**Collaborative robot arm with gripper and wrist camera**

**Who needs it**
- Small workshops and assembly lines that load machines, pick parts and fit them beside people, without a fence.
- They buy from dealers, who install, teach and repair the arm.

**Targets**
- 4,000 arms a year.
- Payload of 5 kg at the tool face, hand included. The hand opens to 60 mm and holds work of 3 kg.
- Reach of 850 mm, from the base axis to the centre of the tool face, with the tool pointing down.
- Six axes, each turning ±360° at up to 180°/s.
- Returns to a taught point within ±0.05 mm.
- At most 25 kg with hand and camera, without the supply cable.
- Measures contact forces at the tool.
- If power fails at rest, the arm holds its load and the tool sinks no more than 40 mm.

**Surroundings and standards**
- Indoors, with dust and splashes: IP54.
- ISO 10218-1 for robot safety.
- No cable hanging along the arm for people to catch on.

**What it must fit**
- A flat mounting plate with four M8 bolts on a 132 mm circle. Two 8 mm dowels lie opposite each other on the same circle, midway between bolts.
- Our control box: 48 V DC behind a 10 A fuse, and a serial bus. Typical use is 200 W. The stop button cuts the 48 V.
- Dealers' own hands: tool face to ISO 9409-1-50-4-M6, and an M8 eight-pin socket that gives 24 V at 0.8 A.

**Service**
- A dealer changes any joint with hand tools within two hours.
- Dealers should need to stock few kinds of joint.

The designer's answer:

**What the load asks of each axis**

The links are 425 and 392.2 mm long. The wrist's two offsets, 99.7 and 99.6 mm at a right angle, add up to 141 mm, so the tool face gets as far as 958 mm from the shoulder. There 5 kg alone puts 5 × 9.81 × 0.958 = 47 N m on the shoulder. With the arm's own mass, and to be safe with the hand on top of the 5 kg, I estimate 122 N m at the shoulder, 54 at the elbow and 11.4 at wrist 1, still to be tested. Weight puts no torque on an upright base axis, only acceleration does. Wrist 3 sees only loads beside its axis: 5 kg at 100 mm is 4.9 N m.

**Two sizes of joint, side by side**

Six joints fitted each to its own torque would be lighter, but dealers would stock six. I use one large joint for base, shoulder and elbow, and one small joint for the wrists. Wrist 2 is a small joint with a longer neck. The price is an elbow that is stronger and heavier than it need be.

With both arm tubes in one plane, their 43 and 37.5 mm radii would touch at a bend of about 130°, since the tubes start some 94 mm from the elbow. I put the upper tube 138 mm beside the base axis and the forearm 7 mm beside it. They pass with 131 − 43 − 37.5 = 50.5 mm between them.

**Torque without backlash**

A direct drive loses on mass. The large motor gives 1.7 N m from 0.54 kg of stator and rotor, so 122 N m would take about 39 kg. A planetary gear with one arc minute of play moves the tool 0.25 mm at 850 mm. I therefore choose strain wave gears with a ratio of 101 and crossed roller output bearings.

Full speed is 30 rpm × 101 = 3,030 rpm, and the motors are rated for 3,100. At a gear efficiency of 0.8:

- **Large joint:** the motor plug's 10 A gives 10 × 0.16 × 101 × 0.8 = 129 N m without end. The controller allows 150 N m for seconds.
- **Small joint:** the gear sets the limit, at 14 N m mean. The controller allows 28 N m.

The stator is bonded into the housing and the rotor onto a hollow shaft. One encoder ring sits on the motor shaft. A second sits on a steel tube that turns with the output, so the controller sees the joint's true angle. At an intended 19 bits, one step is 2π × 958 / 2¹⁹ = 0.011 mm at the tool.

**A brake that fits under the board**

A friction disc brake catches at once, but its magnet must overcome the whole clamping force. Here a spring lifts a small pin between the spokes of a steel star, and a 12.7 mm solenoid holds the pin clear. The star slips on its hub at 1.9 to 2.4 N m in a large joint, set by a picked shim. That holds at least 1.9 × 101 = 192 N m at the output.

The cost is free travel before a spoke meets the pin. Four spokes keep it to 90° of the motor, or 0.9° of the joint.

**Seams that come apart**

A ring of screws at each seam would need openings all round the arm. Instead, toothed rims meet under two clamp halves with two screws, and a rubber band covers them. There are ten such seams. One wide tooth and one wide hollow let each seam close in only one position.

At 150 N m the 30° tooth flanks push the large rims apart with 150 / 0.045 / tan 30° = 5.8 kN, friction ignored. M4 screws at 3 N m pull about 3.75 kN each. Through the vee that presses the rims together with about 15 kN, at a friction of 0.15.

**Castings, tubes and small pieces**

- **Housings:** 24,000 a year in three forms pay for pressure die casting in A380. Walls are 3 and 2.5 mm with 1.2° of draft, and bores and seams are machined.
- **Foot and elbow bend:** 4,000 a year each, gravity die cast in A356. The bend's hollow turns through 90°, so it needs a sand core.
- **Arm tubes:** extruded 6063, with turned 6061 flanges bonded in and clocked by 3 mm pins. The upper tube is 86 × 3 mm. At its bored ends 122 N m gives 122,000 / 13,300 = 9 MPa, so stiffness decides. A 60 × 3 mm tube would bend three times as much.
- **Caps:** moulded in PP, on die-cut foam gaskets.
- **Shafts and cable tubes:** 42CrMo4, hardened and ground where seals run.
- **Brake parts:** stamped stars, sintered hubs and cold-headed pins.

**Wires through the middle**

Slip rings would add wearing contacts at six joints. Four wires run through the hollow shafts and twist instead, tied with every axis at zero so that they twist alike both ways. The two power wires are AWG16 up to the elbow. Beyond it a 3 A fuse protects thinner wires. Along the arm, only the short gripper and camera leads lie outside.

No joint has a hard stop, so the controller alone guards the wires against overtwisting.

**Tool end**

A disc with three 6 × 8 mm spokes carries the tool flange, and silicon gauges at the spokes' roots read the force. I aim at a range of 50 N. The full payload already uses 49 N of it, which leaves little for contact.

The gripper and the depth camera are bought. They draw 0.6 A and 4 W / 24 V = 0.17 A, against the 1 A that the tool board gives. The jaws press with 100 N each, and a self-locking gearbox keeps that grip without power. At a friction of 0.5 on the rubber pads that holds 2 × 0.5 × 100 = 100 N, and 3 kg at rest needs 29 N. A hand release frees a finger caught in the locked jaws.

**Assembly and service**

Each joint is built as a module: gear, shaft and motor go in from the output side, brake, board and encoders from the cap side. The modules are then clamped together from the foot upward, with the wires fed ahead.

To change a joint, the dealer opens the caps, unplugs the wires, slides the bands aside and undoes the clamps. Wires that pass through a shaft must first lose their plug housings.

**Check against the brief**

The model below still lacks two changes asked for here, to the large drive boards and to the force sensor, and they hold up its release.

- **Payload of 5 kg at the tool face:** not shown yet. The estimates leave only 6% in hand at the shoulder (122 against 129 N m), so the arm's parts must be weighed and the gear's efficiency measured before release. If the shoulder's motor then needs more than 10 A without end, it needs a stronger plug, and above 1.7 / 0.16 = 10.6 A the motor must be stronger too.
- **Work of 3 kg, opening of 60 mm:** met. The hand weighs about 1.65 kg, which leaves 3.35 kg, and the pads open to 72 mm. Friction, and the grip after a stop cuts the power, are to be tested. Swung at full speed at the finger pads, 0.425 + 0.392 + 0.292 = 1.11 m out, 3 kg also pull outward with 3 × 1.11 × 3.14² = 33 N, which makes √(33² + 29.4²) = 44 N with their weight. Jaws that press with 50 N would have only 14% in hand. So that nothing drops on anyone, the gripper locks without power and presses with 100 N a jaw, more than the 2 × 44 = 88 N of the usual twofold margin.
- **Reach:** met. With the tool down the arm stretches 425 + 392.2 + 99.7 = 917 mm, and the wrist lies 133 mm to the side: √(917² + 133²) = 927 mm, against 850.
- **±360°:** met at the base and, with the hand turned clear, at the wrists. Missed at the shoulder on a bench, since the 425 mm upper arm pivots only 162.5 mm above the plate. Missed at the elbow too: wrist 2 meets the shoulder's housing at 166° at the latest, since sin⁻¹((57.5 + 38.5)/392) = 14°. Will the buyer accept the turn that bench and folded arm leave?
- **180°/s:** met by the motors. Missed when lifting the full load at full stretch: on the estimate above, 122 × 3.14 / 0.8 = 479 W, before motor losses, is all that the 10 A fuse passes. The controller must slow such lifts, as far as tests show; does the buyer accept that?
- **±0.05 mm:** to be tested.
- **Mass:** met, about 21 kg of the 25 allowed.
- **Contact force:** missed at full payload, where the small reserve named above is 50 − 49 = 1 N. The sensor needs a wider range and will then read less finely; spokes, gauges and amplifier for it are still to be worked out. Its accuracy is to be tested.
- **Sinking:** in the worst pose 15 mm from the shoulder, 8 from the elbow and 2 from wrist 1 make 25 mm of free travel at the tool face. The star then slips while it stops the fall: at the shoulder 122 × 0.8 = 98 N m pull against 192, which adds 15 × 98 / (192 − 98) = 16 mm. At the elbow 54 × 0.8 = 43 N m add 8 × 43 / (192 − 43) = 2 mm. At wrist 1, whose star holds 0.32 × 101 = 32 N m, 11.4 × 0.8 = 9 N m add 2 × 9 / (32 − 9) = 1 mm. That makes 44 mm, so the limit is missed. At the finger tips, stretched straight out, large brake stars with three spokes would allow 43 mm of free travel alone, 3 mm too much. Shoulder and elbow would cause 38 of the 43 mm, so with the fourth spoke 43 − 38 / 4 = 33.5 mm remain. To leave little for the slip, the large drive boards must also short their motors when power fails, which slows the fall. A circuit that does this without supply, and doesn't overload the gears at full speed, is still to be worked out. Whether the pin still enters at speed, and whether one spoke still stops the heavier star, is to be tested. Slip at the catch is to be tested.
- **IP54, ISO 10218-1 and typical 200 W:** to be tested. The foot has no seal of its own against the mounting plate, so the dealer must coat the foot's whole rim with sealant before bolting it down. Two processors in each joint can each cut the current to the brake's solenoid, which lets the pin in.
- **No hanging cable:** met along the arm, where all wires run inside. The two leads at the hand are 43 and 30 mm long behind their plugs.
- **Mounting plate, control box and tool interfaces:** met. The foot has four 8.5 mm holes on a 132 mm circle, with an 8 mm hole and a slot for the dowels midway between them. The arm runs on 48 V and an RS-485 bus. The tool face has four M6 threads on a 50 mm circle, and its socket gives 1 A at 24 V where 0.8 A is asked.
- **Joint change in two hours:** to be tested.
- **Few kinds of joint:** met, with three.

Two weak spots remain. At 150 N m the large motor draws 11.6 A through a 10 A plug, so the controller must keep such peaks to seconds. With the work out at the finger pads, wrist 1 carries 3.35 × 9.81 × 0.292 = 9.6 N m from the work alone. Hand and wrist parts bring that close to its continuous 14 N m, which leaves next to no reserve. These parts must be weighed too, and if the sum passes 14 N m, the small joint needs a stronger gear.

design.py (build123d, millimetres) builds the pieces and their assembly, and ends with product, the parts list, where each made piece names the folder of its shop programs. Its other words: bodies: what moves as one, the first standing still; joins: how the copies of a body hold; joints: a tree, each at 0 in the pose drawn; stops: copies that meet at the end of a range; couples: gears, screws, belts and cables; followers: pushed along until they touch; springs: their two ends; order: each copy with the way it comes from, and how far; show: about six seconds of the product at work; stands: false if it is held, hung or bolted down; mounted: what a wall, door or bench holds; yearly: how many are made in a year; spec: the ratings, loads, sizes and flows of such a product; drives: what moves each axis; tools: tool points with their payload; harnesses: wires and cables with their ends, holds and runs, cut to length. Part 1 of 3:

FILE: design.py
"""Six-axis collaborative arm, 5 kg payload and 850 mm reach, with a parallel gripper and a wrist camera."""
from dataclasses import dataclass, replace
from functools import cache
from math import cos, radians, sin, tan

from build123d import *


# ---------------------------------------------------------------- links and pose
SHOULDER_HEIGHT, UPPER_ARM, FOREARM = 162.5, 425, 392.2
WRIST_1_OFFSET, WRIST_2_OFFSET, WRIST_3_OFFSET = 133.3, 99.7, 99.6
UPPER_ARM_SIDE, FOREARM_SIDE = 138, 7  # centre lines of the tubes, beside axis 1
FOOT_TURN, SHOULDER_TURN, ELBOW_TURN, WRIST_1_TURN, WRIST_2_TURN, WRIST_3_TURN = 18, 1, 72, 2, -12, -58
RATIO, EFFICIENCY, AXIS_RANGE, AXIS_SPEED, PAYLOAD_KG = 101, 0.8, 360, 180, 5
# How far each axis stands from the controller's zero, turning about the direction of its cap
POSE = (180 - FOOT_TURN, SHOULDER_TURN - 90, ELBOW_TURN, 90 - WRIST_1_TURN, 90 - WRIST_2_TURN, -180 - WRIST_3_TURN)

# ---------------------------------------------------------------- threads, fits and casting
PITCH = {3: 0.5, 4: 0.7, 6: 1}
CLEARANCE = {3: 3.4, 4: 4.5, 6: 6.6}
HEAD = {3: 5.5, 4: 7, 6: 10}  # ISO 4762
HEX_KEY = {3: 2.5, 4: 3, 6: 5}
# Gear, flange and clamp screws are of class 12.9. All screws and posts go in with threadlocker.
# Clamp screws are tightened to 3 N m (M4) and 0.8 N m (M3), the encoders' set screws to 0.1 N m.
COUNTERBORE = {3: 6, 4: 8, 6: 11}
SLIP, BOND, PRESS, BEARING_PLAY, BEARING_PRESS = 0.02, 0.03, 0.02, 0.015, 0.006  # on the radius
TUBE_PRESS, TUBE_PLAY = 0.015, 0.005  # the cable tube in its flange (ISO 286 H7/s6) and in its bearing (g6)
LEAD_IN = 0.5
CORD, CORD_GROOVE, CORD_DEPTH, TUBE_SEAL = 1, 1.5, 0.75, 3  # O-rings and inner lip seal of the gear's grease room
DRAFT, STOCK = 1.2, 0.4  # pressure die castings
POUR_DRAFT, POUR_STOCK = 2, 1.5  # gravity die castings
FLANK = 30  # of the face teeth and the clamp's vee
BAND_SQUEEZE, CLAMP_SLIT = 0.4, 1


@dataclass(frozen=True)
class Seam:
    """Two toothed rims under a vee clamp and a rubber band. Radii; heights count from the teeth's pitch plane."""
    r: float
    gap: float  # width of the band
    bore: float
    band: float  # thickness of the band, which lies on the clamp between two shoulders
    neck: float
    rim: float
    land: float  # thickness of the rim at its edge
    teeth: int
    tip: float  # height of the teeth
    hollow: float  # width of the one wide hollow that clocks the seam
    m: int  # clamp screws
    screw_r: float
    screw_seat: float
    screw_length: int

    @property
    def half(self): return self.gap / 2
    @property
    def root(self): return self.land + (self.rim - self.neck) * tan(radians(FLANK))
    @property
    def quarter(self): return 90 / self.teeth
    @property
    def slope(self): return tan(radians(FLANK)) * sin(radians(self.quarter))
    @property
    def grooves(self): return [90 + self.quarter + 360 / self.teeth * k for k in range(1, self.teeth)]
    @property
    def hollow_at(self): return -90 - self.quarter
    @property
    def hollow_floor(self): return self.tip + 0.15
    @property
    def thread(self): return self.screw_length - self.screw_seat + 1.5 * PITCH[self.m]


LARGE_SEAM = Seam(r=58, gap=12, bore=42.3, band=1, neck=44.7, rim=47.4, land=2.8, teeth=24, tip=1.1, hollow=12, m=4, screw_r=52.3, screw_seat=6, screw_length=14)
ELBOW_SEAM = Seam(r=51, gap=11, bore=35, band=1, neck=37.7, rim=40.4, land=2.4, teeth=24, tip=0.9, hollow=10, m=4, screw_r=45.3, screw_seat=6, screw_length=14)
SMALL_SEAM = Seam(r=38.5, gap=7.5, bore=25, band=1.5, neck=27.4, rim=29.1, land=1.5, teeth=32, tip=0.45, hollow=6, m=3, screw_r=33.2, screw_seat=5, screw_length=10)

# The brake, board and plate stack alike in both joint sizes; heights above the housing's deck
STAR_AT, STAR_THICK, SPOKE_TIP, SPOKE_ROOT_R, HUB_PLAY, SHIM = 2.5, 1.5, 2, 4, 0.05, 0.5
PIN_D, PIN_BELOW, PIN_ABOVE, COLLAR_D, COLLAR_THICK, BRAKE_STROKE = 4, 14, 6, 10, 2, 2
KEEPER_D, KEEPER_HEAD_D, KEEPER_HEAD, KEEPER_THREAD = 4, 7, 1.8, 4.5  # DIN 923, M3
SPRING_D, SPRING_WIRE, SPRING_FITTED, SPRING_FREE = 3.2, 0.25, 7, 12
BOARD_POST, PLATE_POST, POST_STUD, POST_FLATS = 14, 10, 6, 5.5
BOARD_THICK, PLATE_THICK, PLATE_PAD, PLATE_BAR, GROMMET_LIP = 1.6, 1.5, 8, 5, 1.5
READER_SIDE, READER_THICK, AIR_GAP, RING_THICK = 5, 1, 0.5, 1.6
RING_HUB, RING_FLAT, SET_SCREW, SET_SCREW_AT, EYE_SLIT = 6, 0.3, 4, 3.2, 4
SOLENOID_D, SOLENOID_LENGTH, SOLENOID_THREAD, SOLENOID_POLE = 12.7, 16, 3.8, 2.5
ARMATURE_D, ARMATURE_LENGTH, ARMATURE_SPARE, PLUNGER_D = 6, 6.5, 0.4, 2.5
COLUMN_D, RIB, RIB_TOP, WEB_LENGTH, WINDOW, NOTCH = 7.5, 2.5, 6, 6, 9, 12
LEDGE_R, LEDGE_WIDTH, TRANSISTOR_THICK, HEAT_PAD, HEAT_PAD_FITTED = 46, 3.6, 1, 1, 0.7
LEDGE_TOP = BOARD_POST - TRANSISTOR_THICK - HEAT_PAD_FITTED
KEEPER_SHOULDER = COLLAR_THICK + BRAKE_STROKE
BOARD_TOP = BOARD_POST + BOARD_THICK
PLATE_AT = BOARD_TOP + PLATE_POST
PLATE_TOP = PLATE_AT + PLATE_THICK
MOTOR_RING_TOP = BOARD_POST - READER_THICK - AIR_GAP
OUTPUT_RING_AT = BOARD_TOP + READER_THICK + AIR_GAP
RIM_SLANT, CAP_WALL, CAP_LIP, WELL_D = 23, 2.2, 1.4, 7
GASKET_THICK, GASKET_FITTED, GASKET_WIDTH, CAP_GAP = 3, 2, 3, 0.8
SLIDE_COLLAR, SLIDE_THICK, RUN_GAP = 0.6, 3, 0.2


@dataclass(frozen=True)
class Joint:
    """One size of joint module. Its axis is z, the cap at +z and the output at -z; the port points to +x."""
    name: str
    seam: Seam
    out: float  # from the crossing of the axes to the output seam
    port: float  # and to the port seam
    blend: float
    rim: float  # height of the cap's slanted seat on the axis
    top: float  # of the cap
    lean: float
    crown: float
    edge: float
    posts: tuple  # directions of the cap screws
    post_r: float
    cap_posts: tuple  # their posts' lengths
    column: float  # how far the board's cast columns stand above the deck; posts make up the rest
    wall: float
    ribs: tuple
    m: int  # gear and flange screws
    web: float  # outer face of the output flange, from the seam
    tube_seat: float
    gear_face: float  # from the seam
    gear_size: int
    gear_r: float
    gear_screws: int
    gear_screw_r: float
    gear_screw_at: float
    gear_screw_length: int
    spline_r: float
    spline_length: float
    race_length: float
    hat_thick: float
    pitch_r: float
    flange_screws: int
    flange_screw_r: float
    flange_screw_length: int
    dowel: int
    plate_thick: float
    ring_thick: float  # the tapped ring that the gear seats on
    stator_r: float
    stack: float
    winding: float
    stack_rim: float
    air_r: float
    rotor_r: float
    stack_above_seat: float
    bulkhead: float
    bearing: int
    bearing_sizes: tuple  # bore, outside, width, outside of the inner ring
    preload: float  # working height of the wave springs
    shaft_bore: float
    flat: float  # depth of the shaft's flat, which drives the brake hub and the friction spring
    cam_r: float
    seal_sizes: tuple
    clip: tuple  # DIN 471: thickness, groove diameter
    cords: tuple  # bores of the O-rings in the output flange and in the back plate
    tube_bearing: str
    tube_bearing_sizes: tuple
    tube_wall: float
    encoder_r: float
    hub_r: float
    star_r: float
    spokes: int
    spoke: float  # width at the root
    pin_at: float
    pin_r: float
    keeper: tuple  # radius and direction
    ledge: tuple  # directions between which a cast ledge takes the bridge's heat
    board_r: float
    lead_at: float  # direction in which the motor leads rise
    wires_at: float  # and the wires from the port
    arm_at: float  # the plate's free arm, to which those are tied
    plugs: tuple  # families for supply and bus, and for the motor
    bundle_r: float
    eye_r: float
    socket_r: float
    sockets: tuple  # directions of the sockets for tube wires, port wires, motor, brake and the wrists' fused supply
    key_at: float  # direction from which a key reaches the output encoder's set screw
    motor_torque: float  # N m without end
    torque_constant: float  # N m/A
    plug_amps: float  # of the motor's plug
    gear_torque: float  # the highest mean torque that the gear bears
    peak: float  # the controller's limit
    clutch: tuple  # wave washers: thickness and newtons
    bearing_spring: tuple
    bonded: bool = False  # a long neck can't be cored round its rim, so a tube flange is bonded into it

    @property
    def r(self): return self.seam.r
    @property
    def rated(self): return int(min(self.gear_torque, RATIO * EFFICIENCY * min(self.motor_torque, self.torque_constant * self.plug_amps)))
    @property
    def amps(self): return round(self.rated / (RATIO * EFFICIENCY * self.torque_constant), 1)
    @property
    def squeeze(self): return 0.4 * self.preload
    @property
    def neck(self): return self.r - 0.5
    @property
    def neck_end(self): return WRIST_END.length if self.bonded else self.seam.half
    @property
    def mouth(self): return -self.out + self.seam.half + RUN_GAP + SLIDE_COLLAR
    @property
    def mouth_r(self): return self.gear_r + 0.6
    @property
    def spline_at(self): return self.gear_face - self.out
    @property
    def race_at(self): return self.spline_at + self.spline_length
    @property
    def hat_at(self): return self.race_at + self.race_length
    @property
    def plate_at(self): return self.hat_at + self.hat_thick
    @property
    def seat(self): return self.plate_at + self.plate_thick
    @property
    def floor(self): return self.seat + self.ring_thick
    @property
    def stack_at(self): return self.seat + self.stack_above_seat
    @property
    def stack_top(self): return self.stack_at + self.stack
    @property
    def ceiling(self): return self.stack_top + self.winding + 1
    @property
    def bearing_top(self): return self.ceiling + self.bulkhead
    @property
    def rear_bearing_at(self): return self.bearing_top - self.bearing_sizes[2]
    @property
    def deck(self): return self.bearing_top + 1.5
    @property
    def journal(self): return self.bearing_sizes[0] / 2
    @property
    def bearing_seat(self): return self.journal + BEARING_PRESS  # ISO 286 m5
    @property
    def bearing_r(self): return self.bearing_sizes[1] / 2
    @property
    def tube_r(self): return self.tube_bearing_sizes[0] / 2
    @property
    def tube_bearing_r(self): return self.tube_bearing_sizes[1] / 2
    @property
    def tube_bearing_seat(self): return self.tube_bearing_r - BEARING_PRESS  # ISO 286 M6: the outer ring turns
    @property
    def shaft_end(self): return self.deck + MOTOR_RING_TOP
    @property
    def tube_bearing_at(self): return self.shaft_end - self.tube_bearing_sizes[2]
    @property
    def tube_at(self): return self.web + 0.8
    @property
    def spring_at(self): return self.tube_at + self.tube_seat
    @property
    def front_bearing_at(self): return self.spring_at + self.preload - self.out
    @property
    def cam_at(self): return self.spline_at + 2.5
    @property
    def cam_length(self): return self.spline_length - 1.5
    @property
    def clip_at(self): return self.deck + STAR_AT + STAR_THICK + self.preload + SHIM
    @property
    def cap_seats(self): return [self.deck + PLATE_TOP + length for length in self.cap_posts]
    @property
    def ring_seat(self): return self.tube_r - 0.25 - SLIP
    @property
    def tube_stop(self): return self.tube_r - 1
    @property
    def dowel_at(self): return 180 / self.flange_screws
    @property
    def gear_holes(self): return [polar(self.gear_screw_r, self.gear_screw_at + 360 / self.gear_screws * k) for k in range(self.gear_screws)]
    @property
    def flange_holes(self): return [polar(self.flange_screw_r, 360 / self.flange_screws * k) for k in range(self.flange_screws)]
    @property
    def post_holes(self): return [polar(self.post_r, a) for a in self.posts]
    @property
    def pin_hole(self): return polar(self.pin_r, self.pin_at)
    @property
    def keeper_hole(self): return polar(*self.keeper)


LARGE = Joint(
    "Large", LARGE_SEAM, out=67, port=UPPER_ARM_SIDE - 67, blend=2.5, rim=36, top=74, lean=8, crown=2, edge=15, posts=(45, 135, 225, 315), post_r=48,
    cap_posts=(16, 6, 6, 16), column=BOARD_POST, wall=3, ribs=(75, 105, 135, 171, 195, 225, 285), m=4, web=2.5, tube_seat=5, gear_face=15,
    gear_size=25, gear_r=55, gear_screws=12, gear_screw_r=51, gear_screw_at=7.5, gear_screw_length=30, spline_r=42.5, spline_length=12, race_length=18.7, hat_thick=3.3,
    pitch_r=32, flange_screws=10, flange_screw_r=38.5, flange_screw_length=20, dowel=4, plate_thick=2, ring_thick=6,
    stator_r=42.5, stack=16, winding=5.5, stack_rim=2.2, air_r=31.5, rotor_r=25.5, stack_above_seat=7, bulkhead=4.5,
    bearing=6805, bearing_sizes=(25, 37, 7, 28.8), preload=1.5, shaft_bore=20, flat=0.7, cam_r=14, seal_sizes=(32, 42, 4), clip=(1.2, 23.9),
    cords=(67, 90), tube_bearing="6702-ZZ", tube_bearing_sizes=(15, 21, 4, 16.8), tube_wall=1.5,
    encoder_r=22, hub_r=17.5, star_r=43, spokes=4, spoke=7, pin_at=180, pin_r=45.5, keeper=(47, 171), ledge=(-94, -53), board_r=52,
    lead_at=-105, wires_at=12, arm_at=45, plugs=("JST VH", "JST VH"), bundle_r=2, eye_r=6, socket_r=33, sockets=(-16, 90, -73.5, 157, 20), key_at=205,
    motor_torque=1.7, torque_constant=0.16, plug_amps=10, gear_torque=140, peak=150, clutch=(0.9, 620), bearing_spring=(0.85, 150))
SMALL = Joint(
    "Small", SMALL_SEAM, out=49, port=WRIST_2_OFFSET - 49, blend=6, rim=24.5, top=58, lean=3, crown=2, edge=13, posts=(60, 180, 300), post_r=29,
    cap_posts=(6, 6, 6), column=0, wall=2.5, ribs=(90, 135, 180, 225, 270), m=3, web=1.5, tube_seat=3.5, gear_face=10.5,
    gear_size=14, gear_r=35, gear_screws=8, gear_screw_r=32, gear_screw_at=22.5, gear_screw_length=25, spline_r=25, spline_length=7, race_length=14.1, hat_thick=2.4,
    pitch_r=18, flange_screws=8, flange_screw_r=22, flange_screw_length=14, dowel=3, plate_thick=2.5, ring_thick=6,
    stator_r=25, stack=14, winding=4, stack_rim=1.6, air_r=17.5, rotor_r=13, stack_above_seat=5, bulkhead=3,
    bearing=6802, bearing_sizes=(15, 24, 5, 17.9), preload=1, shaft_bore=11, flat=0.5, cam_r=8.75, seal_sizes=(20, 26, 4), clip=(1, 14.3),
    cords=(37, 55), tube_bearing="MR128-ZZ", tube_bearing_sizes=(8, 12, 3.5, 9.1), tube_wall=1.25,
    encoder_r=15, hub_r=11, star_r=25, spokes=4, spoke=4, pin_at=120, pin_r=28, keeper=(29, 135), ledge=(), board_r=33,
    lead_at=33, wires_at=-24, arm_at=300, plugs=("Nano-Fit", "JST XH"), bundle_r=1.5, eye_r=4, socket_r=20.5, sockets=(-152, -110, 2, 150), key_at=88,
    motor_torque=0.42, torque_constant=0.14, plug_amps=3, gear_torque=14, peak=28, clutch=(0.45, 170), bearing_spring=(0.4, 48))
LONG = replace(SMALL, port=WRIST_1_OFFSET - FOREARM_SIDE - SMALL.out, bonded=True)  # wrist 2
JOINTS = (LARGE, LARGE, LARGE, SMALL, LONG, SMALL)
DOWEL_LENGTH = 8

# ---------------------------------------------------------------- foot
FOOT_R, FOOT_SKIRT, FOOT_CONE = 74.5, 15, 85
FOOT_HEIGHT = SHOULDER_HEIGHT - LARGE.out
BOLT_CIRCLE_R, BOLT_HOLE, BOLT_SEAT = 66, 8.5, 20  # four M8 bolts on 132
SCALLOP_BACK, SCALLOP_R, SCALLOP_FLARE = 57.7, 10, 40  # room for ISO 7089 washers
FOOT_PIN, FOOT_PIN_DEPTH, FOOT_SLOT = 8, 9, 10
FOOT_ROOM_R, FOOT_ROOF, RECESS_R, RECESS_DEPTH, EARTH_R, EARTH_AT, EARTH_THREAD, LUG_THICK = 49.5, 82, 59.5, 9, 54.5, 160, 9.5, 0.8
CLIP_AT, CLIP_BORE, CLIP_STRIP, CLIP_WIDTH, CLIP_REACH = 0, 4.8, 1, 8, 10
INLET_HEIGHT, INLET_FACE, INLET_M, INLET_PITCH, INLET_SPOT, INLET_THREAD = 32, 66, 20, 1.5, 32, 10  # the spot face takes a 22 mm socket spanner

# ---------------------------------------------------------------- tubes and elbow bend
BEND_REACH, BEND_WALL, BEND_SHOULDER = 72, 4, 5
BEND_RUN_OUT = 10  # angle of the cone that keeps each band's shoulder round in the bend's crook
BEND_SIDE = UPPER_ARM_SIDE - FOREARM_SIDE - LARGE.out
SEAT_STOCK = 0.5  # the glue seats are bored out of the extruded tube
KEY_D, KEY_LENGTH, KEY_AT, KEY_PROUD, KEYWAY_DEPTH, KEYWAY_LENGTH = 3, 6, 4, 0.9, 1, 7
KEYWAY_WIDTH = KEY_D + SLIP
SADDLE, HOLD_INSET = (4.5, 6, 12), 10  # where the wires are held, from a spigot's end


@dataclass(frozen=True)
class TubeEnd:
    """A flange that flares from a tube to its seam. Heights count from the seam."""
    seam: Seam
    tube_r: float
    wall: float
    edge_r: float
    edge: float
    length: float
    spigot: float
    key_at: float  # direction of the pin that clocks it in the tube

    @property
    def seat(self): return self.tube_r - self.wall + SEAT_STOCK
    @property
    def key(self): return Rot(0, 0, self.key_at) * Pos(self.seat + KEY_PROUD, 0, self.length + KEY_AT) * Rot(0, -90, 0)


UPPER_END = TubeEnd(LARGE_SEAM, tube_r=43, wall=3, edge_r=57.5, edge=8, length=23, spigot=25, key_at=0)
ELBOW_END = TubeEnd(ELBOW_SEAM, tube_r=37.5, wall=2.5, edge_r=50.5, edge=7.5, length=21, spigot=25, key_at=180)
WRIST_END = TubeEnd(SMALL_SEAM, tube_r=37.5, wall=2.5, edge_r=37.5, edge=6, length=6, spigot=20, key_at=90)
UPPER_TUBE = UPPER_ARM - 2 * (LARGE.port + UPPER_END.length)
FOREARM_TUBE = FOREARM - BEND_REACH - ELBOW_END.length - SMALL.port - WRIST_END.length

# ---------------------------------------------------------------- tool flange; heights from the last seam
TOOL_FACE = WRIST_3_OFFSET - SMALL.out
SENSOR_R, SENSOR_LENGTH, SENSOR_BEVEL = 37.5, 43.5, (1.3, 3)
TOOL_PILOT_R, TOOL_PILOT, TOOL_RECESS_R, TOOL_RECESS, TOOL_BOLT_R, TOOL_PIN, TOOL_THREAD = 31.5, 6.5, 15.75, 6, 25, 6, 8  # ISO 9409-1-50-4-M6
SOCKET_AT, SOCKET_FLAT, SOCKET_FLAT_WIDTH, SOCKET_M, SOCKET_PITCH, SOCKET_THREAD, VENT_BESIDE = 18, 35.5, 16, 8, 0.5, 7, 9
SENSOR_WEB, SENSOR_FLOOR, SENSOR_EYE_R, SENSOR_ROOM_R, SENSOR_LEDGE, SENSOR_BORE_R = 3, 8, 7, 28.5, 29, 35
TOOL_BOARD_R, TOOL_BOARD_EYE_R, TOOL_BOARD_SCREW_R, TOOL_BOARD_SPACER = 27.5, 5.5, 23, 3
FLEXURE_THICK, FLEXURE_BOSS, FLEXURE_HUB_R, FLEXURE_RING_R, FLEXURE_SPOKE, FLEXURE_CORNER = 8, 1, 16, 27.3, 6, 3.2
FLEXURE_SCREW_R, HUB_SCREW_R, HUB_PIN_R, HUB_PILOT_R, HUB_PILOT, FLEXURE_SINK, FLEXURE_THREAD = 31.2, 11, 12.5, 4, 2, 3.2, 6.5
FLEXURE_R = SENSOR_BORE_R - 0.06
TOOL_GROMMET_AT = SENSOR_FLOOR - PLATE_THICK
TOOL_PLATE_AT = SENSOR_LEDGE + FLEXURE_THICK + FLEXURE_BOSS
TOOL_PLATE_THICK = TOOL_FACE - TOOL_PLATE_AT
TOOL_PLATE_R, SEAL_BORE, SEAL_CORD, SEAL_GROOVE_R, SEAL_GROOVE, SEAL_AT, HUB_SCREW_SEAT = 34.7, 67, 1.5, 33.8, 2.1, 3, 2.6
SPOKES, GAUGE_R, GAUGE_SIDE, GAUGE_THICK = (60, 180, 300), 18.5, 4.5, 0.8  # the gauges lie at the roots, where the spokes bend most
TOOL_BOARD_SOCKETS = ((17, 138), (20, 262), *((21, a + 35) for a in SPOKES))  # supply, tool socket and gauges
TOOL_PINS = {"TOOL_A": "white", "TOOL_B": "brown", "DI1": "green", "DI0": "yellow", "+24V": "grey", "DO1": "pink", "DO0": "blue", "GND": "red"}  # M8, pins 1 to 8
PLUG_AT, PLUG_DROP = 50, 14  # the gripper's angled plug

# ---------------------------------------------------------------- gripper and camera; heights from the tool face
GRIPPER_TURN = -150
DISC_R, DISC_THICK, DISC_SPIGOT, DISC_GRIP = 56, 17, 3, 9.5
CASE = (58, 90, 76)
CASE_SCREWS, CASE_GRIP = (46, 76), 17
FINGER_WIDTH, FINGER_THICK, FINGER_LENGTH, FINGER_CORNER = 34, 8, 102, 1
PAD_LENGTH, PAD_THICK, PAD_SUNK, FINGER_CLEAR, FINGER_ROOT_R = 40, 2, 1, 1, 2
JAW_WIDTH, JAW_LENGTH, JAW_DEPTH, JAW_SCREWS, JAW_STROKE = 16.5, 40, 24, 12, 36  # the jaws pass side by side until the pads meet
JAW_NECK, JAW_TEE = (7, 4), (13, 6)  # width and height
JAW_X, JAW_OPEN = (FINGER_WIDTH - JAW_WIDTH) / 2, JAW_STROKE + PAD_THICK - PAD_SUNK
LEAD_SLOT, LEAD_SLOT_WIDTH, LEAD_Y = (-54, -20), 6, 25  # open at the rim, so that the lead goes in with its plug on
CAMERA = (34, 90, 50)
ARM_LENGTH, ARM_WIDTH, ARM_HEIGHT, ARM_Y, ARM_Z = 54, 16, 44, -20, 55
ARM_SCREWS, CAMERA_SCREWS, ARM_GRIP, CAMERA_GRIP, FITTING_THREAD = 32, 12, 12, 12, 10
CAMERA_SOCKET_D, CAMERA_SOCKET = 7, 2  # M5, IEC 61076-2-105

CUT = Mode.SUBTRACT
UP = (Align.CENTER, Align.CENTER, Align.MIN)
DOWN = (Align.CENTER, Align.CENTER, Align.MAX)


# ================================================================ helpers
def polar(r, angle):
    return r * cos(radians(angle)), r * sin(radians(angle))


def taper(length, angle=DRAFT):
    return length * tan(radians(angle))


def half_section(points, rounds=()):
    """A sketch to revolve about z. A point is (r, z), or (r, z, radius) if an arc leads to it; rounds are (corner, radius)."""
    with BuildSketch() as section:
        with BuildLine():
            for a, b in zip(points, [*points[1:], points[0]]):
                if len(b) == 3:
                    RadiusArc(a[:2], b[:2], b[2])
                else:
                    Line(a[:2], b[:2])
        make_face()
        for corner, radius in rounds:
            fillet(section.vertices().sort_by_distance((*points[corner][:2], 0))[0], radius)
    return Plane.XZ * section.sketch


def turned(points, rounds=()):
    with BuildPart() as body:
        revolve(half_section(points, rounds), Axis.Z)
    return body.part


def ring(inner, outer, length):
    return turned([(inner, 0), (outer, 0), (outer, length), (inner, length)])


def cord_groove(bore):
    """A face groove for an O-ring of that bore."""
    middle = (bore + CORD) / 2
    return ring(middle - CORD_GROOVE / 2, middle + CORD_GROOVE / 2, CORD_DEPTH)


def drill_point(d):
    return d / 2 * tan(radians(20))


def tap_drill_depth(m, depth):
    return depth + 2 * PITCH[m]


@cache
def tapped(m, depth):
    """A blind tapped hole that goes down from the origin."""
    core, floor = m - PITCH[m], tap_drill_depth(m, depth)
    return turned([(0, 0), (m / 2, 0), (m / 2, -depth), (core / 2, -depth), (core / 2, -floor), (0, -floor - drill_point(core))])


@cache
def reamed(d, depth):
    """A blind reamed hole that goes down from the origin."""
    core = d - 0.2
    return turned([(0, 0), (d / 2, 0), (d / 2, -depth), (core / 2, -depth), (core / 2, -depth - 0.6), (0, -depth - 0.6 - drill_point(core))])


def slanted(z, angle):
    """A plane through z on the axis that rises toward +x."""
    c, s = polar(1, angle)
    return Plane((0, 0, z), x_dir=(c, 0, s), z_dir=(-s, 0, c))


# ================================================================ seams
def rim_points(s):
    """The outside of a rim, from the tips of its teeth to the shoulder behind its neck."""
    return [(s.rim, -s.tip), (s.rim, s.land), (s.neck, s.root), (s.neck, s.half)]


@cache
def tooth_gaps(s):
    """The vee grooves and the wide hollow of a rim. Every flank runs through the centre, so each rim fits its like."""
    depth, sections = s.tip + 0.1, []
    for r in (s.bore - 0.5, s.rim + 0.5):
        side = tan(radians(s.quarter)) * (r + depth / s.slope)
        sections.append(Face(Wire.make_polygon([(r, 0, s.slope * r), (r, side, -depth), (r, -side, -depth)])))
    with BuildPart() as groove:
        loft(sections, ruled=True)
    with BuildPart() as gaps:
        with Locations([Rot(0, 0, a) for a in s.grooves]):
            add(groove.part)
        with Locations(Rot(0, 0, s.hollow_at) * Pos(s.neck, 0, s.hollow_floor)):
            Box(s.rim - s.bore + 2, s.hollow, s.hollow_floor + depth, align=DOWN)
    return gaps.part


def make_clamp_half(s):
    with BuildPart() as half:
        revolve(half_section(clamp_points(s)), Axis.Z, 180)
        split(bisect_by=Plane.XZ.offset(-CLAMP_SLIT / 2), keep=Keep.BOTTOM)
        with Locations(Pos(s.screw_r, CLAMP_SLIT / 2, 0) * Rot(90, 0, 0)):
            add(tapped(s.m, s.thread), mode=CUT)
        with Locations(clamp_screw(s)):
            Hole(CLEARANCE[s.m] / 2, s.screw_seat)
        with BuildSketch(Plane(clamp_screw(s))), Locations((-s.m, 0)):  # notch for the screw's head
            SlotCenterToCenter(2 * s.m, COUNTERBORE[s.m])
        extrude(amount=s.r, mode=CUT)
    return half.part


def clamp_points(s):
    side, outer, lip, floor = s.half - 0.2, s.r - s.band, s.neck + 0.3, s.rim + 0.3
    wide, narrow = s.root - taper(0.3, FLANK), s.land - taper(0.3, FLANK)
    return [(outer, -side), (outer, side), (lip, side), (lip, wide), (floor, narrow), (floor, -narrow), (lip, -wide), (lip, -side)]


def clamp_screw(s):
    return Pos(-s.screw_r, s.screw_seat, 0) * Rot(-90, 0, 0)


def band_points(s):
    """Tighter than the clamp and wider than the gap, so that both edges seal."""
    inner, side = s.r - s.band - BAND_SQUEEZE, s.half + BAND_SQUEEZE
    return [(inner, -side), (s.r - 0.4, -side), (s.r, 1.5 - s.half), (s.r, s.half - 1.5), (s.r - 0.4, side), (inner, side)]


def make_band(s):
    with BuildPart() as band:
        revolve(half_section(band_points(s)), Axis.Z)
    return band.part


def slide_ring_points(j):
    inner, seat = j.seam.rim + 0.3, j.mouth_r + 0.05
    return [(inner, SLIDE_THICK), (seat - LEAD_IN, SLIDE_THICK), (seat, SLIDE_THICK - LEAD_IN), (seat, SLIDE_COLLAR), (j.r - 0.1, SLIDE_COLLAR), (j.r - 0.1, 0), (inner, 0)]


def make_slide_ring(j):
    with BuildPart() as slide:
        revolve(half_section(slide_ring_points(j)), Axis.Z)
    return slide.part


# ================================================================ housings
def port_seam(j):
    return Location(Plane((j.port, 0, 0), x_dir=(0, 0, 1), z_dir=(-1, 0, 0)))


def shell_r(j, z):
    """Inner radius of the shell on the cap's side."""
    return j.r - j.wall - taper(j.r - z)


def column_tops(j):
    return [(*p, j.deck + j.column) for p in j.post_holes]


def brake_seats(j):
    return [(*p, j.deck) for p in (j.pin_hole, j.keeper_hole)]


@cache
def ledge_outline(j):
    first, last = j.ledge
    with BuildSketch() as outline:
        with BuildLine(mode=Mode.PRIVATE):
            middle = CenterArc((0, 0), LEDGE_R, first, last - first)
        SlotArc(middle, LEDGE_WIDTH)
    return outline.face()


@cache
def housing_outside(j):
    """Barrel and neck as one solid, with stock on the end faces."""
    with BuildPart() as body:
        Cylinder(j.r, 4 * j.r, rotation=(0, 0, 180))
        with BuildSketch(Plane((0, 0, 0), x_dir=(0, 0, 1), z_dir=(1, 0, 0))):
            Circle(j.neck)
        extrude(amount=j.port - j.neck_end + STOCK)
        fillet([e for e in body.edges() if e.geom_type not in (GeomType.LINE, GeomType.CIRCLE)], j.blend)
        split(bisect_by=slanted(j.rim, RIM_SLANT), keep=Keep.BOTTOM)
        split(bisect_by=Plane.XY.offset(j.mouth - STOCK), keep=Keep.TOP)
    return body.part


@cache
def cap_room(j):
    """The hollow under the cap, down between the shell and the stator's sleeve"""
    top, sleeve, boss = 1.5 * j.r, j.stator_r + j.wall + 0.3, j.bearing_r + 3
    with BuildPart() as room:
        revolve(half_section([(0, top), (shell_r(j, top), top), (shell_r(j, j.floor), j.floor), (sleeve + taper(j.bearing_top - j.floor), j.floor),
                              (sleeve, j.bearing_top), (boss + 1.5, j.bearing_top), (boss, j.deck), (0, j.deck)], [(2, 1), (3, 1), (4, 2.5)]), Axis.Z)
        with BuildSketch(Plane.XY.offset(RIB_TOP)):
            with Locations([Rot(0, 0, a) * Pos((sleeve + j.r) / 2 - 1, 0) for a in j.ribs]):
                Rectangle(j.r - sleeve, RIB)
        extrude(amount=j.floor - RIB_TOP - 1, taper=-DRAFT, mode=CUT)
        for x, y, z in column_tops(j) + brake_seats(j):  # columns for the board, the brake pin and its keeper
            height = z + STOCK - j.floor + 1
            with Locations((x, y, j.floor - 1)):
                Cone(COLUMN_D / 2 + taper(height), COLUMN_D / 2, height, align=UP, mode=CUT)
        webs = [(j.pin_r + 0.5, j.pin_at + 3, j.deck - 0.5), *((LEDGE_R + 0.5, a, j.deck + LEDGE_TOP - 1) for a in j.ledge[1:])]
        for r, angle, z in webs:  # from the brake pin and from the ledge to the next column
            with BuildSketch(Plane.XY.offset(z)):
                with Locations(Rot(0, 0, angle) * Pos(r, 0)):
                    Rectangle(RIB, WEB_LENGTH, align=(Align.CENTER, Align.MIN))
            extrude(amount=j.floor - z - 1, taper=-DRAFT, mode=CUT)
        if j.ledge:
            extrude(Pos(0, 0, j.deck + LEDGE_TOP + STOCK) * ledge_outline(j), j.floor - j.deck - LEDGE_TOP - STOCK - 1, taper=-DRAFT, mode=CUT)
        with BuildSketch(Plane.XY.offset(j.stack_top + 1)):  # window for the motor leads
            with Locations(Rot(0, 0, j.lead_at) * Pos(j.stator_r + 0.5, 0)):
                RectangleRounded(WINDOW, WINDOW, 1)
        extrude(amount=j.deck - j.stack_top, taper=-3)
    return room.part


@cache
def gear_room(j):
    """The hollow for gear and motor as it is cast"""
    low, mouth, gear, stator = j.mouth - STOCK - 1, j.mouth_r - 0.25, j.gear_r - 0.25, j.stator_r - 0.25
    coil, boss, seat = j.stator_r - j.stack_rim + 0.8, j.bearing_r + 3, j.bearing_r - STOCK
    gear = min(gear, mouth - taper(j.race_at - low))
    with BuildPart() as room:
        revolve(half_section([
            (0, low), (mouth, low), (gear, j.race_at), (gear - taper(j.seat - j.race_at), j.seat - STOCK), (stator, j.seat - STOCK),
            (stator - taper(j.stack_top - j.seat), j.stack_top - STOCK), (coil, j.stack_top - STOCK), (coil - 0.3, j.ceiling),
            (boss + 1, j.ceiling), (boss, j.rear_bearing_at), (seat, j.rear_bearing_at), (seat - 0.3, j.bearing_top - STOCK),
            (seat - 1.5, j.bearing_top - STOCK), (seat - 1.7, j.deck + 1), (0, j.deck + 1)], [(3, 1), (7, 1), (8, 1)]), Axis.Z)
    return room.part


@cache
def port_room(j):
    """The port's bore, and the pocket between its ring and the neck's skin"""
    s = j.seam
    tip, deep, floor = -s.tip - STOCK - 1, j.port - 5, j.port - j.r / 2
    outer, inner = j.neck - j.wall + taper(s.half - tip), s.rim + 0.3
    if j.bonded:
        outer, inner = WRIST_END.tube_r - WRIST_END.wall - 0.1, s.bore / 2
    with BuildPart() as room:
        with Locations(port_seam(j)):
            add(turned([(inner, tip), (outer, tip), (outer - taper(floor - tip), floor), (inner + taper(floor - tip), floor)], [(2, 1), (3, 1)]))
        Cylinder(j.r - 0.2, 4 * j.r, rotation=(0, 0, 180), mode=CUT)
        with Locations(port_seam(j)):
            add(turned([(0, tip), (s.bore + 0.15, tip), (s.bore + 0.15 - taper(deep - tip), deep), (0, deep)]))
        sill, inside = j.floor + 2, shell_r(j, j.floor) - 0.8
        revolve(half_section([(0, -2 * j.r), (j.r - 0.2, -2 * j.r), (j.r - 0.2, sill), (inside, sill + 0.6), (inside, 2 * j.r), (0, 2 * j.r)]), Axis.Z, mode=CUT)
    return room.part


def port_collar(j):
    with BuildPart() as collar, Locations(port_seam(j) * Pos(0, 0, -j.seam.tip - STOCK)):
        Cylinder(j.seam.rim + 2, j.seam.gap, align=UP)
    return collar.part


def neck_bore():
    """The seat for a bonded flange, from the neck's end."""
    bore, end = WRIST_END.seat, WRIST_END.length
    return [(bore + LEAD_IN, end), (bore, end + LEAD_IN), (bore, end + WRIST_END.spigot + 0.5), (bore - 2, end + WRIST_END.spigot + 2.5)]


@cache
def housing_casting(j):
    with BuildPart() as casting:
        add(housing_outside(j))
        Cylinder(j.post_r + COLUMN_D / 2 + 1, j.deck + j.column + 1, align=UP)  # the deck stands above the rim on its low side
        if not j.bonded:
            add(port_collar(j))
        for room in (cap_room(j), gear_room(j), port_room(j)):
            add(room, mode=CUT)
    return casting.part


def housing_bore(j):
    stator = j.stator_r + BOND
    return [(j.mouth_r + LEAD_IN, j.mouth), (j.mouth_r, j.mouth + LEAD_IN), (j.mouth_r, j.race_at - 1), (j.gear_r + SLIP, j.race_at), (j.gear_r + SLIP, j.seat),
            (stator + LEAD_IN, j.seat), (stator, j.seat + LEAD_IN), (stator, j.stack_top), (j.stator_r - j.stack_rim, j.stack_top)]


def bearing_bore(j):
    return [(j.bearing_r + 2 * LEAD_IN, j.rear_bearing_at - LEAD_IN), (j.bearing_r + BEARING_PLAY, j.rear_bearing_at + LEAD_IN), (j.bearing_r + BEARING_PLAY, j.bearing_top),
            (j.bearing_r - 1.5, j.bearing_top), (j.bearing_r - 1.5, j.deck + 1)]


def make_housing(j):
    s = j.seam
    with BuildPart() as housing:
        add(housing_casting(j))
        revolve(half_section([(0, j.mouth - 1), (j.r + 1, j.mouth - 1), (j.r + 1, j.mouth), *housing_bore(j), (0, j.stack_top)]), Axis.Z, mode=CUT)
        revolve(half_section([(0, bearing_bore(j)[0][1]), *bearing_bore(j), (0, j.deck + 1)]), Axis.Z, mode=CUT)
        with Locations(port_seam(j)):
            if j.bonded:
                add(turned([(0, 0), (s.r, 0), (s.r, j.neck_end), *neck_bore(), (0, neck_bore()[-1][1])]), mode=CUT)
                with Locations(Rot(0, 0, WRIST_END.key_at) * Pos(0, 0, j.neck_end)):
                    add(keyway(WRIST_END), mode=CUT)
            else:
                add(turned([(0, -s.tip), *rim_points(s), (s.r, s.half), (s.r, -s.half), (0, -s.half)]), mode=CUT)
                add(tooth_gaps(s), mode=CUT)
        with Locations([(*p, j.seat) for p in j.gear_holes]):
            Cylinder(j.m / 2, j.ring_thick + 2 * PITCH[j.m], align=UP, mode=CUT)
        with Locations(column_tops(j)):
            Cylinder(COLUMN_D / 2 + 0.25, 1, align=UP, mode=CUT)
        with Locations(brake_seats(j)):
            Cylinder(COLLAR_D / 2 + 0.5, 1, align=UP, mode=CUT)
        with Locations(*column_tops(j), (*j.keeper_hole, j.deck)):
            add(tapped(3, POST_STUD + 1), mode=CUT)
        if j.ledge:
            extrude(Pos(0, 0, j.deck + LEDGE_TOP) * offset(ledge_outline(j), 0.1, mode=Mode.PRIVATE), 1, mode=CUT)
        with Locations((*j.pin_hole, j.deck)):
            Cylinder(PIN_D / 2, PIN_BELOW + 2, align=DOWN, mode=CUT)
            Cylinder(PIN_D / 2 - 0.1, PIN_BELOW + SPRING_FITTED, align=DOWN, mode=CUT)
    return housing.part


# ================================================================ caps
def oval(r, z, angle):
    """A circle of radius r, projected along z on to a slanted plane."""
    with BuildSketch() as outline:
        Ellipse(r / cos(radians(angle)), r)
    return slanted(z, angle) * outline.face()


def cap_rim(j):
    return j.rim + CAP_GAP / cos(radians(RIM_SLANT))


def cap_body(j, rows, inset):
    """Lofts (radius, height above the rim) rows up to the domed top, which lies inset under the cap's own."""
    top_r, dome = 0.93 * j.r - inset, j.r ** 2 / (2 * j.crown)
    with BuildPart() as body:
        loft([*(oval(r, cap_rim(j) + z, RIM_SLANT) for r, z in rows), oval(top_r, j.top + 1, j.lean)], ruled=True)
        with Locations(Location(slanted(j.top - inset, j.lean))):
            add(turned([(0, 0), (*polar(dome, 90 - 15)[:1], polar(dome, 90 - 15)[1] - dome, dome), (polar(dome, 90 - 15)[0], 10), (0, 10)]), mode=CUT)
        crown = body.faces().sort_by_distance((0, 0, 2 * j.r))[0]
        fillet([e for e in crown.edges() if e.geom_type == GeomType.BSPLINE], j.edge - inset)
    return body.part


@cache
def cap_outside(j):
    with BuildPart() as outside:
        add(cap_body(j, [(j.r + CAP_LIP, 0), (j.r + CAP_LIP - 0.05, 2.2), (j.r - 0.1, 3.8)], 0))
        for angle, seat in zip(j.posts, j.cap_seats):  # a notch for each screw
            with BuildSketch(Plane.XY.offset(seat + CAP_WALL)), Locations(Rot(0, 0, angle) * Pos(j.post_r + 5, 0)):
                SlotCenterToCenter(10, WELL_D)
            extrude(amount=20, taper=-3, mode=CUT)
    return outside.part


@cache
def cap_inside(j):
    with BuildPart() as inside:
        add(cap_body(j, [(j.r - CAP_WALL + 0.4, -1), (j.r - CAP_WALL - 0.1, 3.8)], CAP_WALL))
        rebate = (GASKET_FITTED - CAP_GAP) / cos(radians(RIM_SLANT))  # keeps the gasket in
        loft([oval(j.r + 0.5, cap_rim(j) - 1, RIM_SLANT), oval(j.r + 0.35, cap_rim(j) + rebate, RIM_SLANT)], ruled=True)
        for angle, seat in zip(j.posts, j.cap_seats):  # the walls and floors of the notches
            with BuildSketch(Plane.XY.offset(seat - 1)), Locations(Rot(0, 0, angle) * Pos(j.post_r + 5, 0)):
                SlotCenterToCenter(10, WELL_D + 2.8)
            extrude(amount=25, taper=-3, mode=CUT)
        with Locations([(*p, seat) for p, seat in zip(j.post_holes, j.cap_seats)]):
            Cone(3.7, 3.3, 1.5, align=DOWN)  # slips over the post and locates the cap
            Cone(CLEARANCE[3] / 2 + 0.05, CLEARANCE[3] / 2, CAP_WALL, align=UP)
    return inside.part


def make_cap(j):
    with BuildPart() as cap:
        add(cap_outside(j))
        add(cap_inside(j), mode=CUT)
    return cap.part


def gasket_radii(j):
    """Half axes of the gasket's outer and inner edge."""
    return [(r / cos(radians(RIM_SLANT)), r) for r in (j.r, j.r - GASKET_WIDTH)]


def gasket_seat(j):
    return Location(slanted(j.rim, RIM_SLANT)) * Pos(taper(GASKET_FITTED / 2, RIM_SLANT), 0)


def make_gasket(j):
    outer, inner = gasket_radii(j)
    with BuildPart() as gasket:
        with BuildSketch():
            Ellipse(*outer)
            Ellipse(*inner, mode=CUT)
        extrude(amount=GASKET_THICK)
    return gasket.part


# ================================================================ made pieces inside a joint
def flange_outside(j):
    s = j.seam
    return [*rim_points(s)[:3], (s.neck, j.gear_face + 2)]


def flange_gear_side(j):
    pilot = j.spline_r + SLIP
    return [(pilot + LEAD_IN, j.gear_face + 2), (pilot, j.gear_face + 2 - LEAD_IN), (pilot, j.gear_face), (j.bearing_r + LEAD_IN, j.gear_face),
            (j.bearing_r + BEARING_PLAY, j.gear_face - LEAD_IN), (j.bearing_r + BEARING_PLAY, j.spring_at), (j.tube_r + 0.3, j.spring_at), (j.tube_r, j.spring_at - 0.3),
            (j.tube_r, j.tube_at), (j.tube_stop, j.tube_at), (j.tube_stop, j.web + 0.4)]


def flange_seam_side(j):
    return [(j.seam.bore, -j.seam.tip), (j.seam.bore, j.web), (j.tube_stop + 0.4, j.web)]


def make_output_flange(j):
    with BuildPart() as flange:
        revolve(half_section([*flange_outside(j), *flange_gear_side(j), *flange_seam_side(j)[::-1]]), Axis.Z)
        add(tooth_gaps(j.seam), mode=CUT)
        with Locations([(*p, j.gear_face) for p in j.flange_holes]):
            Hole(CLEARANCE[j.m] / 2)
        with Locations((*polar(j.flange_screw_r, j.dowel_at), j.gear_face)):
            add(reamed(j.dowel, DOWEL_LENGTH / 2), mode=CUT)
        with Locations((0, 0, j.gear_face - CORD_DEPTH)):
            add(cord_groove(j.cords[0]), mode=CUT)
    return flange.part


def back_plate_outside(j):
    _, outside, width = j.seal_sizes
    boss = outside / 2 + 2
    return [(boss - 0.3, width + 1), (boss, width + 0.7), (boss, j.plate_thick), (j.gear_r - LEAD_IN, j.plate_thick), (j.gear_r - SLIP, j.plate_thick - LEAD_IN), (j.gear_r - SLIP, 0)]


def back_plate_inside(j):
    bore, outside, width = j.seal_sizes
    return [(outside / 2 + 0.3, 0), (outside / 2, 0.6), (outside / 2, width), (bore / 2 + 1, width), (bore / 2 + 1, width + 1)]


def make_back_plate(j):
    with BuildPart() as plate:
        revolve(half_section([*back_plate_outside(j), *back_plate_inside(j)]), Axis.Z)
        with Locations(j.gear_holes):
            Hole(CLEARANCE[j.m] / 2)
        add(cord_groove(j.cords[1]), mode=CUT)
    return plate.part


def shaft_front(j):
    """From the output end to the rotor's shoulder: bearing journal, cam seat, seal land."""
    end, cam, seal = j.front_bearing_at, j.cam_r + PRESS, j.seal_sizes[0] / 2
    first, second = end + j.bearing_sizes[2], j.cam_at + j.cam_length
    return [(j.journal - 0.3, end), (j.bearing_seat, end + LEAD_IN), (j.bearing_seat, first), (cam - 0.3, first), (cam, first + LEAD_IN), (cam, second),
            (seal - 0.4, second), (seal, second + 1), (seal, j.stack_at - 1.5), (j.rotor_r + 1.2, j.stack_at - 1.5)]


def shaft_rear(j):
    """From the encoder end to the rotor's shoulder: journal for encoder, brake and bearing, then the rotor seat."""
    end, collar, rotor = j.shaft_end, j.bearing_sizes[3] / 2 - 0.2, j.rotor_r - BOND
    return [(j.journal - 0.3, end), (j.bearing_seat, end - LEAD_IN), (j.bearing_seat, j.rear_bearing_at), (collar, j.rear_bearing_at), (collar, j.stack_top),
            (rotor - LEAD_IN, j.stack_top), (rotor, j.stack_top - LEAD_IN), (rotor, j.stack_at), (j.rotor_r + 1.2, j.stack_at)]


def shaft_seat(j, r, end, depth):
    """A seat in the shaft's bore, from that end inward: for the tube's seal in front, for its bearing behind."""
    return [(r + 0.3, end), (r, end + 0.3 * depth / abs(depth)), (r, end + depth), (j.shaft_bore / 2, end + depth)]


def shaft_seats(j):
    return shaft_seat(j, j.tube_bearing_r, j.front_bearing_at, TUBE_SEAL), shaft_seat(j, j.tube_bearing_seat, j.shaft_end, j.tube_bearing_at - j.shaft_end)


def make_motor_shaft(j):
    seal_seat, bearing_seat = shaft_seats(j)
    with BuildPart() as shaft:
        revolve(half_section([*seal_seat[::-1], *shaft_front(j), *shaft_rear(j)[::-1], *bearing_seat]), Axis.Z)
        with Locations((0, 0, j.clip_at - 0.1)):  # DIN 471 groove
            add(ring(j.clip[1] / 2, j.journal + 1, j.clip[0] + 0.1), mode=CUT)
        with Locations((j.flat - j.journal, 0, j.bearing_top)):
            Box(1, j.journal, j.shaft_end - j.bearing_top, align=(Align.MAX, Align.CENTER, Align.MIN), mode=CUT)
    return shaft.part


def flatted_bore(j, play):
    """The hole of a piece that the shaft's flat drives."""
    with BuildSketch() as bore:
        Circle(j.journal + play)
        split(bisect_by=Plane.YZ.offset(j.flat - j.journal - play), keep=Keep.TOP)
    return bore.face()


def cable_tube_points(j):
    """From the encoder's seat, along the land for bearing and seal, to the end that is pressed into the flange."""
    shoulder, seat, land, tight = j.deck + OUTPUT_RING_AT + j.out - j.tube_at, j.ring_seat, j.tube_r - TUBE_PLAY, j.tube_r + TUBE_PRESS
    return [(seat - 0.2, shoulder + RING_HUB), (seat, shoulder + RING_HUB - 0.3), (seat, shoulder), (land, shoulder), (land, j.tube_seat + 0.5),
            (tight, j.tube_seat), (tight, 0.3), (tight - 0.3, 0)]


def make_cable_tube(j):
    outside, bore = cable_tube_points(j), j.tube_r - j.tube_wall
    length = outside[0][1]
    with BuildPart() as tube:
        revolve(half_section([(bore, length - 0.3), (bore + 0.3, length), *outside, (bore + 0.3, 0), (bore, 0.3)]), Axis.Z)
        with Locations((j.ring_seat - RING_FLAT, 0, length - RING_HUB + 1)):  # flat for the set screw
            Box(1, 2 * j.tube_r, RING_HUB, align=(Align.MIN, Align.CENTER, Align.MIN), mode=CUT)
    return tube.part


def brake_hub_points(j):
    height, foot = j.deck + STAR_AT - j.bearing_top, j.bearing_sizes[3] / 2
    return [(foot, 0), (foot, height - 1.8), (j.hub_r, height - 1.8), (j.hub_r, height)]


def make_brake_hub(j):
    outside = brake_hub_points(j)
    with BuildPart() as hub:
        revolve(half_section([(0, 0), *outside, (0, outside[-1][1])]), Axis.Z)
        extrude(flatted_bore(j, HUB_PLAY), outside[-1][1], dir=(0, 0, 1), mode=CUT)
    return hub.part


@cache
def star_outline(j):
    """Light, with tapered spokes that spring: one of them stops the star from full speed."""
    with BuildSketch() as outline:
        Circle(j.hub_r)
        with PolarLocations(0, j.spokes, j.pin_at + 180 / j.spokes):
            Polygon((0, 0), (j.hub_r - 1, -j.spoke / 2), (j.star_r, -SPOKE_TIP / 2), (j.star_r, SPOKE_TIP / 2), (j.hub_r - 1, j.spoke / 2), align=None)
        fillet([v for v in outline.vertices() if abs(Vector(v).length - j.hub_r) < 0.01 and abs(v.Y) > 0.01], SPOKE_ROOT_R)
        fillet([v for v in outline.vertices() if Vector(v).length > j.star_r], 0.8)
    return outline.face()


def make_brake_star(j):
    with BuildPart() as star:
        extrude(star_outline(j), STAR_THICK, dir=(0, 0, 1))
        Hole(j.journal + 0.1)
    return star.part


def brake_pin_points():
    r = PIN_D / 2 - 0.08
    return [(0, PIN_ABOVE), (r - 0.3, PIN_ABOVE), (r, PIN_ABOVE - 0.3), (r, COLLAR_THICK), (COLLAR_D / 2, COLLAR_THICK), (COLLAR_D / 2, 0), (r, 0),
            (r, 0.3 - PIN_BELOW), (r - 0.3, -PIN_BELOW), (0, -PIN_BELOW)]


def make_brake_pin():
    with BuildPart() as pin:
        revolve(half_section(brake_pin_points()), Axis.Z)
    return pin.part


def make_brake_spring():
    return ring(SPRING_D / 2 - SPRING_WIRE, SPRING_D / 2, SPRING_FITTED)


def make_heat_pad():
    with BuildPart() as pad:
        extrude(ledge_outline(LARGE), HEAT_PAD, dir=(0, 0, 1))
    return pad.part


def make_drive_board(j):
    with BuildPart() as board:
        with BuildSketch():
            Circle(j.board_r)
            Circle(j.tube_r + 1.5, mode=CUT)
            with Locations(Rot(0, 0, j.pin_at) * Pos(j.pin_r + 5, 0)):  # for the solenoid
                SlotCenterToCenter(10, SOLENOID_D + 1.3, mode=CUT)
            with Locations([polar(j.board_r - 1.5, a) for a in (j.lead_at, j.wires_at)]):  # for the wires
                Circle(NOTCH / 2, mode=CUT)
            with Locations(j.post_holes):
                Circle(1.6, mode=CUT)
        extrude(amount=BOARD_THICK)
    return board.part

@cache
def plate_outline(j):
    """A spider from the eye for the wires to the posts and the solenoid. Cable ties go round its bars."""
    hub = j.eye_r + PLATE_BAR
    with BuildSketch() as outline:
        Circle(hub)
        for angle, reach, width in (*((a, j.post_r, PLATE_BAR) for a in j.posts), (j.pin_at, j.pin_r, PLATE_PAD)):
            with Locations(Rot(0, 0, angle) * Pos(reach / 2, 0)):
                SlotCenterToCenter(reach, width)
        with Locations(j.post_holes):
            Circle(PLATE_PAD / 2)
        fillet([v for v in outline.vertices() if Vector(v).length < hub + 0.01 and abs(v.Y) > 0.01], 0.8)
        Circle(j.eye_r, mode=CUT)
        Rectangle(hub + 1, EYE_SLIT, align=(Align.MIN, Align.CENTER), mode=CUT)  # the wires slip out sideways, plug and all
    return outline.face()


def make_top_plate(j):
    with BuildPart() as plate:
        extrude(plate_outline(j), PLATE_THICK, dir=(0, 0, 1))
        with Locations(*j.post_holes, j.pin_hole):
            Hole(1.6)
    return plate.part


# ================================================================ foot
FOOT_SEAM = Pos(0, 0, FOOT_HEIGHT) * Rot(180, 0, 0)
INLET = Pos(0, INLET_FACE, INLET_HEIGHT) * Rot(-90, 0, 0)
EARTH = Pos(*polar(EARTH_R, EARTH_AT), RECESS_DEPTH) * Rot(180, 0, 0)
CLIP = Rot(0, 0, CLIP_AT) * Pos(EARTH_R, 0, RECESS_DEPTH) * Rot(180, 0, 0)
FOOT_BOLTS = [polar(BOLT_CIRCLE_R, 45 + 90 * k) for k in range(4)]


def scallop_points(back):
    """Along one flank, round the back and out along the other."""
    (x, side), (out, wide) = polar(SCALLOP_R, 90 + SCALLOP_FLARE), polar(20, SCALLOP_FLARE)
    x += back + SCALLOP_R
    return [(x + out, side + wide), (x, side), (back, 0), (x, -side), (x + out, -side - wide)]


def scallop(stock, draft):
    a, b, back, c, d = scallop_points(SCALLOP_BACK + stock / sin(radians(SCALLOP_FLARE)))
    with BuildPart() as room:
        with BuildSketch(Plane.XY.offset(BOLT_SEAT + stock)):
            with BuildLine():
                Polyline(b, a, d, c)
                ThreePointArc(c, back, b)
            make_face()
        extrude(amount=FOOT_HEIGHT, dir=(0, 0, 1), taper=-draft)
    return room.part


@cache
def foot_outside():
    s, cast = LARGE_SEAM, scallop(POUR_STOCK, 0.9)
    shoulder, top, collar = FOOT_HEIGHT - s.half + POUR_STOCK, FOOT_HEIGHT + s.tip + POUR_STOCK, s.rim + POUR_STOCK
    with BuildPart() as body:
        revolve(half_section([(0, -POUR_STOCK), (FOOT_R + taper(POUR_STOCK, POUR_DRAFT), -POUR_STOCK), (FOOT_R - taper(FOOT_SKIRT, POUR_DRAFT), FOOT_SKIRT),
                              (s.r - 0.1, FOOT_CONE), (s.r - 0.4, shoulder), (collar + 0.4, shoulder), (collar, top), (0, top)], [(2, 20), (5, 3)]), Axis.Z)
        with PolarLocations(0, 4, 45):
            add(cast, mode=CUT)
    return body.part


@cache
def foot_room():
    bore, top = LARGE_SEAM.bore - POUR_STOCK, FOOT_HEIGHT + LARGE_SEAM.tip + POUR_STOCK
    return turned([(0, -POUR_STOCK), (RECESS_R + 0.6, -POUR_STOCK), (RECESS_R, RECESS_DEPTH), (FOOT_ROOM_R + 1, RECESS_DEPTH),
                   (FOOT_ROOM_R + 1 - taper(FOOT_ROOF - RECESS_DEPTH, POUR_DRAFT), FOOT_ROOF - 4), (bore, FOOT_ROOF + 3), (bore - 0.6, top), (0, top)], [(2, 1), (4, 6)])


def make_foot():
    s, milled = LARGE_SEAM, scallop(0, 0)
    with BuildPart() as foot:
        add(foot_outside())
        add(foot_room(), mode=CUT)
        split(bisect_by=Plane.XY, keep=Keep.TOP)
        with Locations(FOOT_SEAM):
            add(turned([(0, 20), (s.bore, 20), (s.bore, -s.tip), *rim_points(s), (s.r, s.half), (s.r, -s.half), (0, -s.half)]), mode=CUT)
            add(tooth_gaps(s), mode=CUT)
        with PolarLocations(0, 4, 45):  # a scallop and a flat seat for each bolt
            add(milled, mode=CUT)
        with Locations(FOOT_BOLTS):
            Cylinder(BOLT_HOLE / 2, BOLT_SEAT, align=UP, mode=CUT)
        with Locations(Pos(BOLT_CIRCLE_R, 0, 0) * Rot(180, 0, 0)):
            add(reamed(FOOT_PIN, FOOT_PIN_DEPTH), mode=CUT)
        with BuildSketch():
            with Locations((-BOLT_CIRCLE_R, 0)):
                SlotOverall(FOOT_SLOT, FOOT_PIN)
        extrude(amount=FOOT_PIN_DEPTH, mode=CUT)
        with Locations(EARTH, CLIP):
            add(tapped(4, EARTH_THREAD), mode=CUT)
        with Locations(INLET):
            Cylinder(INLET_SPOT / 2, 12, align=UP, mode=CUT)
            Cylinder(INLET_M / 2, 22, align=DOWN, mode=CUT)
    return foot.part


# ================================================================ tubes and elbow bend
def tube_seat(e):
    """From the tube's end inward."""
    return [(e.seat + LEAD_IN, 0), (e.seat, LEAD_IN), (e.seat, e.spigot + 0.5), (e.seat - SEAT_STOCK, e.spigot + 2)]


def keyway(e):
    with BuildPart() as slot:
        Box(e.seat + KEYWAY_DEPTH, KEYWAY_WIDTH, KEYWAY_LENGTH, align=(Align.MIN, Align.CENTER, Align.MIN))
    return slot.part


def make_tube(end, length):
    seat, slot = tube_seat(end), keyway(end)
    with BuildPart() as tube:
        revolve(half_section([(end.tube_r, length), (end.tube_r, 0), *seat, *((r, length - z) for r, z in seat[::-1])]), Axis.Z)
        with Locations((0, 0, 0), (0, 0, length - KEYWAY_LENGTH)):
            add(slot, mode=CUT)
    return tube.part


def tube_flange_outside(e):
    """From the spigot's end to the shoulder at the seam."""
    spigot, end = e.seat - 0.05, e.length + e.spigot
    points = [(spigot - LEAD_IN, end), (spigot, end - 1), (spigot, e.length), (e.tube_r, e.length)]
    if e.edge_r > e.tube_r:
        cove = 9
        run, rise = cove - polar(cove, 55)[0], polar(cove, 55)[1]
        points += [(e.tube_r + run, e.length - rise, -cove), (e.edge_r, e.edge)]
    return [*points, (e.edge_r, e.seam.half)]


def tube_flange_inside(e):
    """From the seam to the spigot's end."""
    s, bore = e.seam, e.tube_r - e.wall - 2.5
    return [(s.bore, -s.tip), (s.bore, s.half + 2), (bore, s.half + 2 + abs(bore - s.bore)), (bore, e.length + e.spigot)]


def make_tube_flange(e):
    with BuildPart() as flange:
        revolve(half_section([*tube_flange_inside(e), *tube_flange_outside(e), *rim_points(e.seam)[::-1]]), Axis.Z)
        add(tooth_gaps(e.seam), mode=CUT)
        with Locations(e.key):
            Cylinder(KEY_D / 2, 2 * KEY_LENGTH, align=UP, mode=CUT)
    return flange.part


BEND_SEAMS = ((Location(Plane((0, BEND_SIDE, 0), x_dir=(1, 0, 0), z_dir=(0, -1, 0))), LARGE_SEAM), (Pos(0, 0, BEND_REACH) * Rot(180, 0, 0), ELBOW_SEAM))
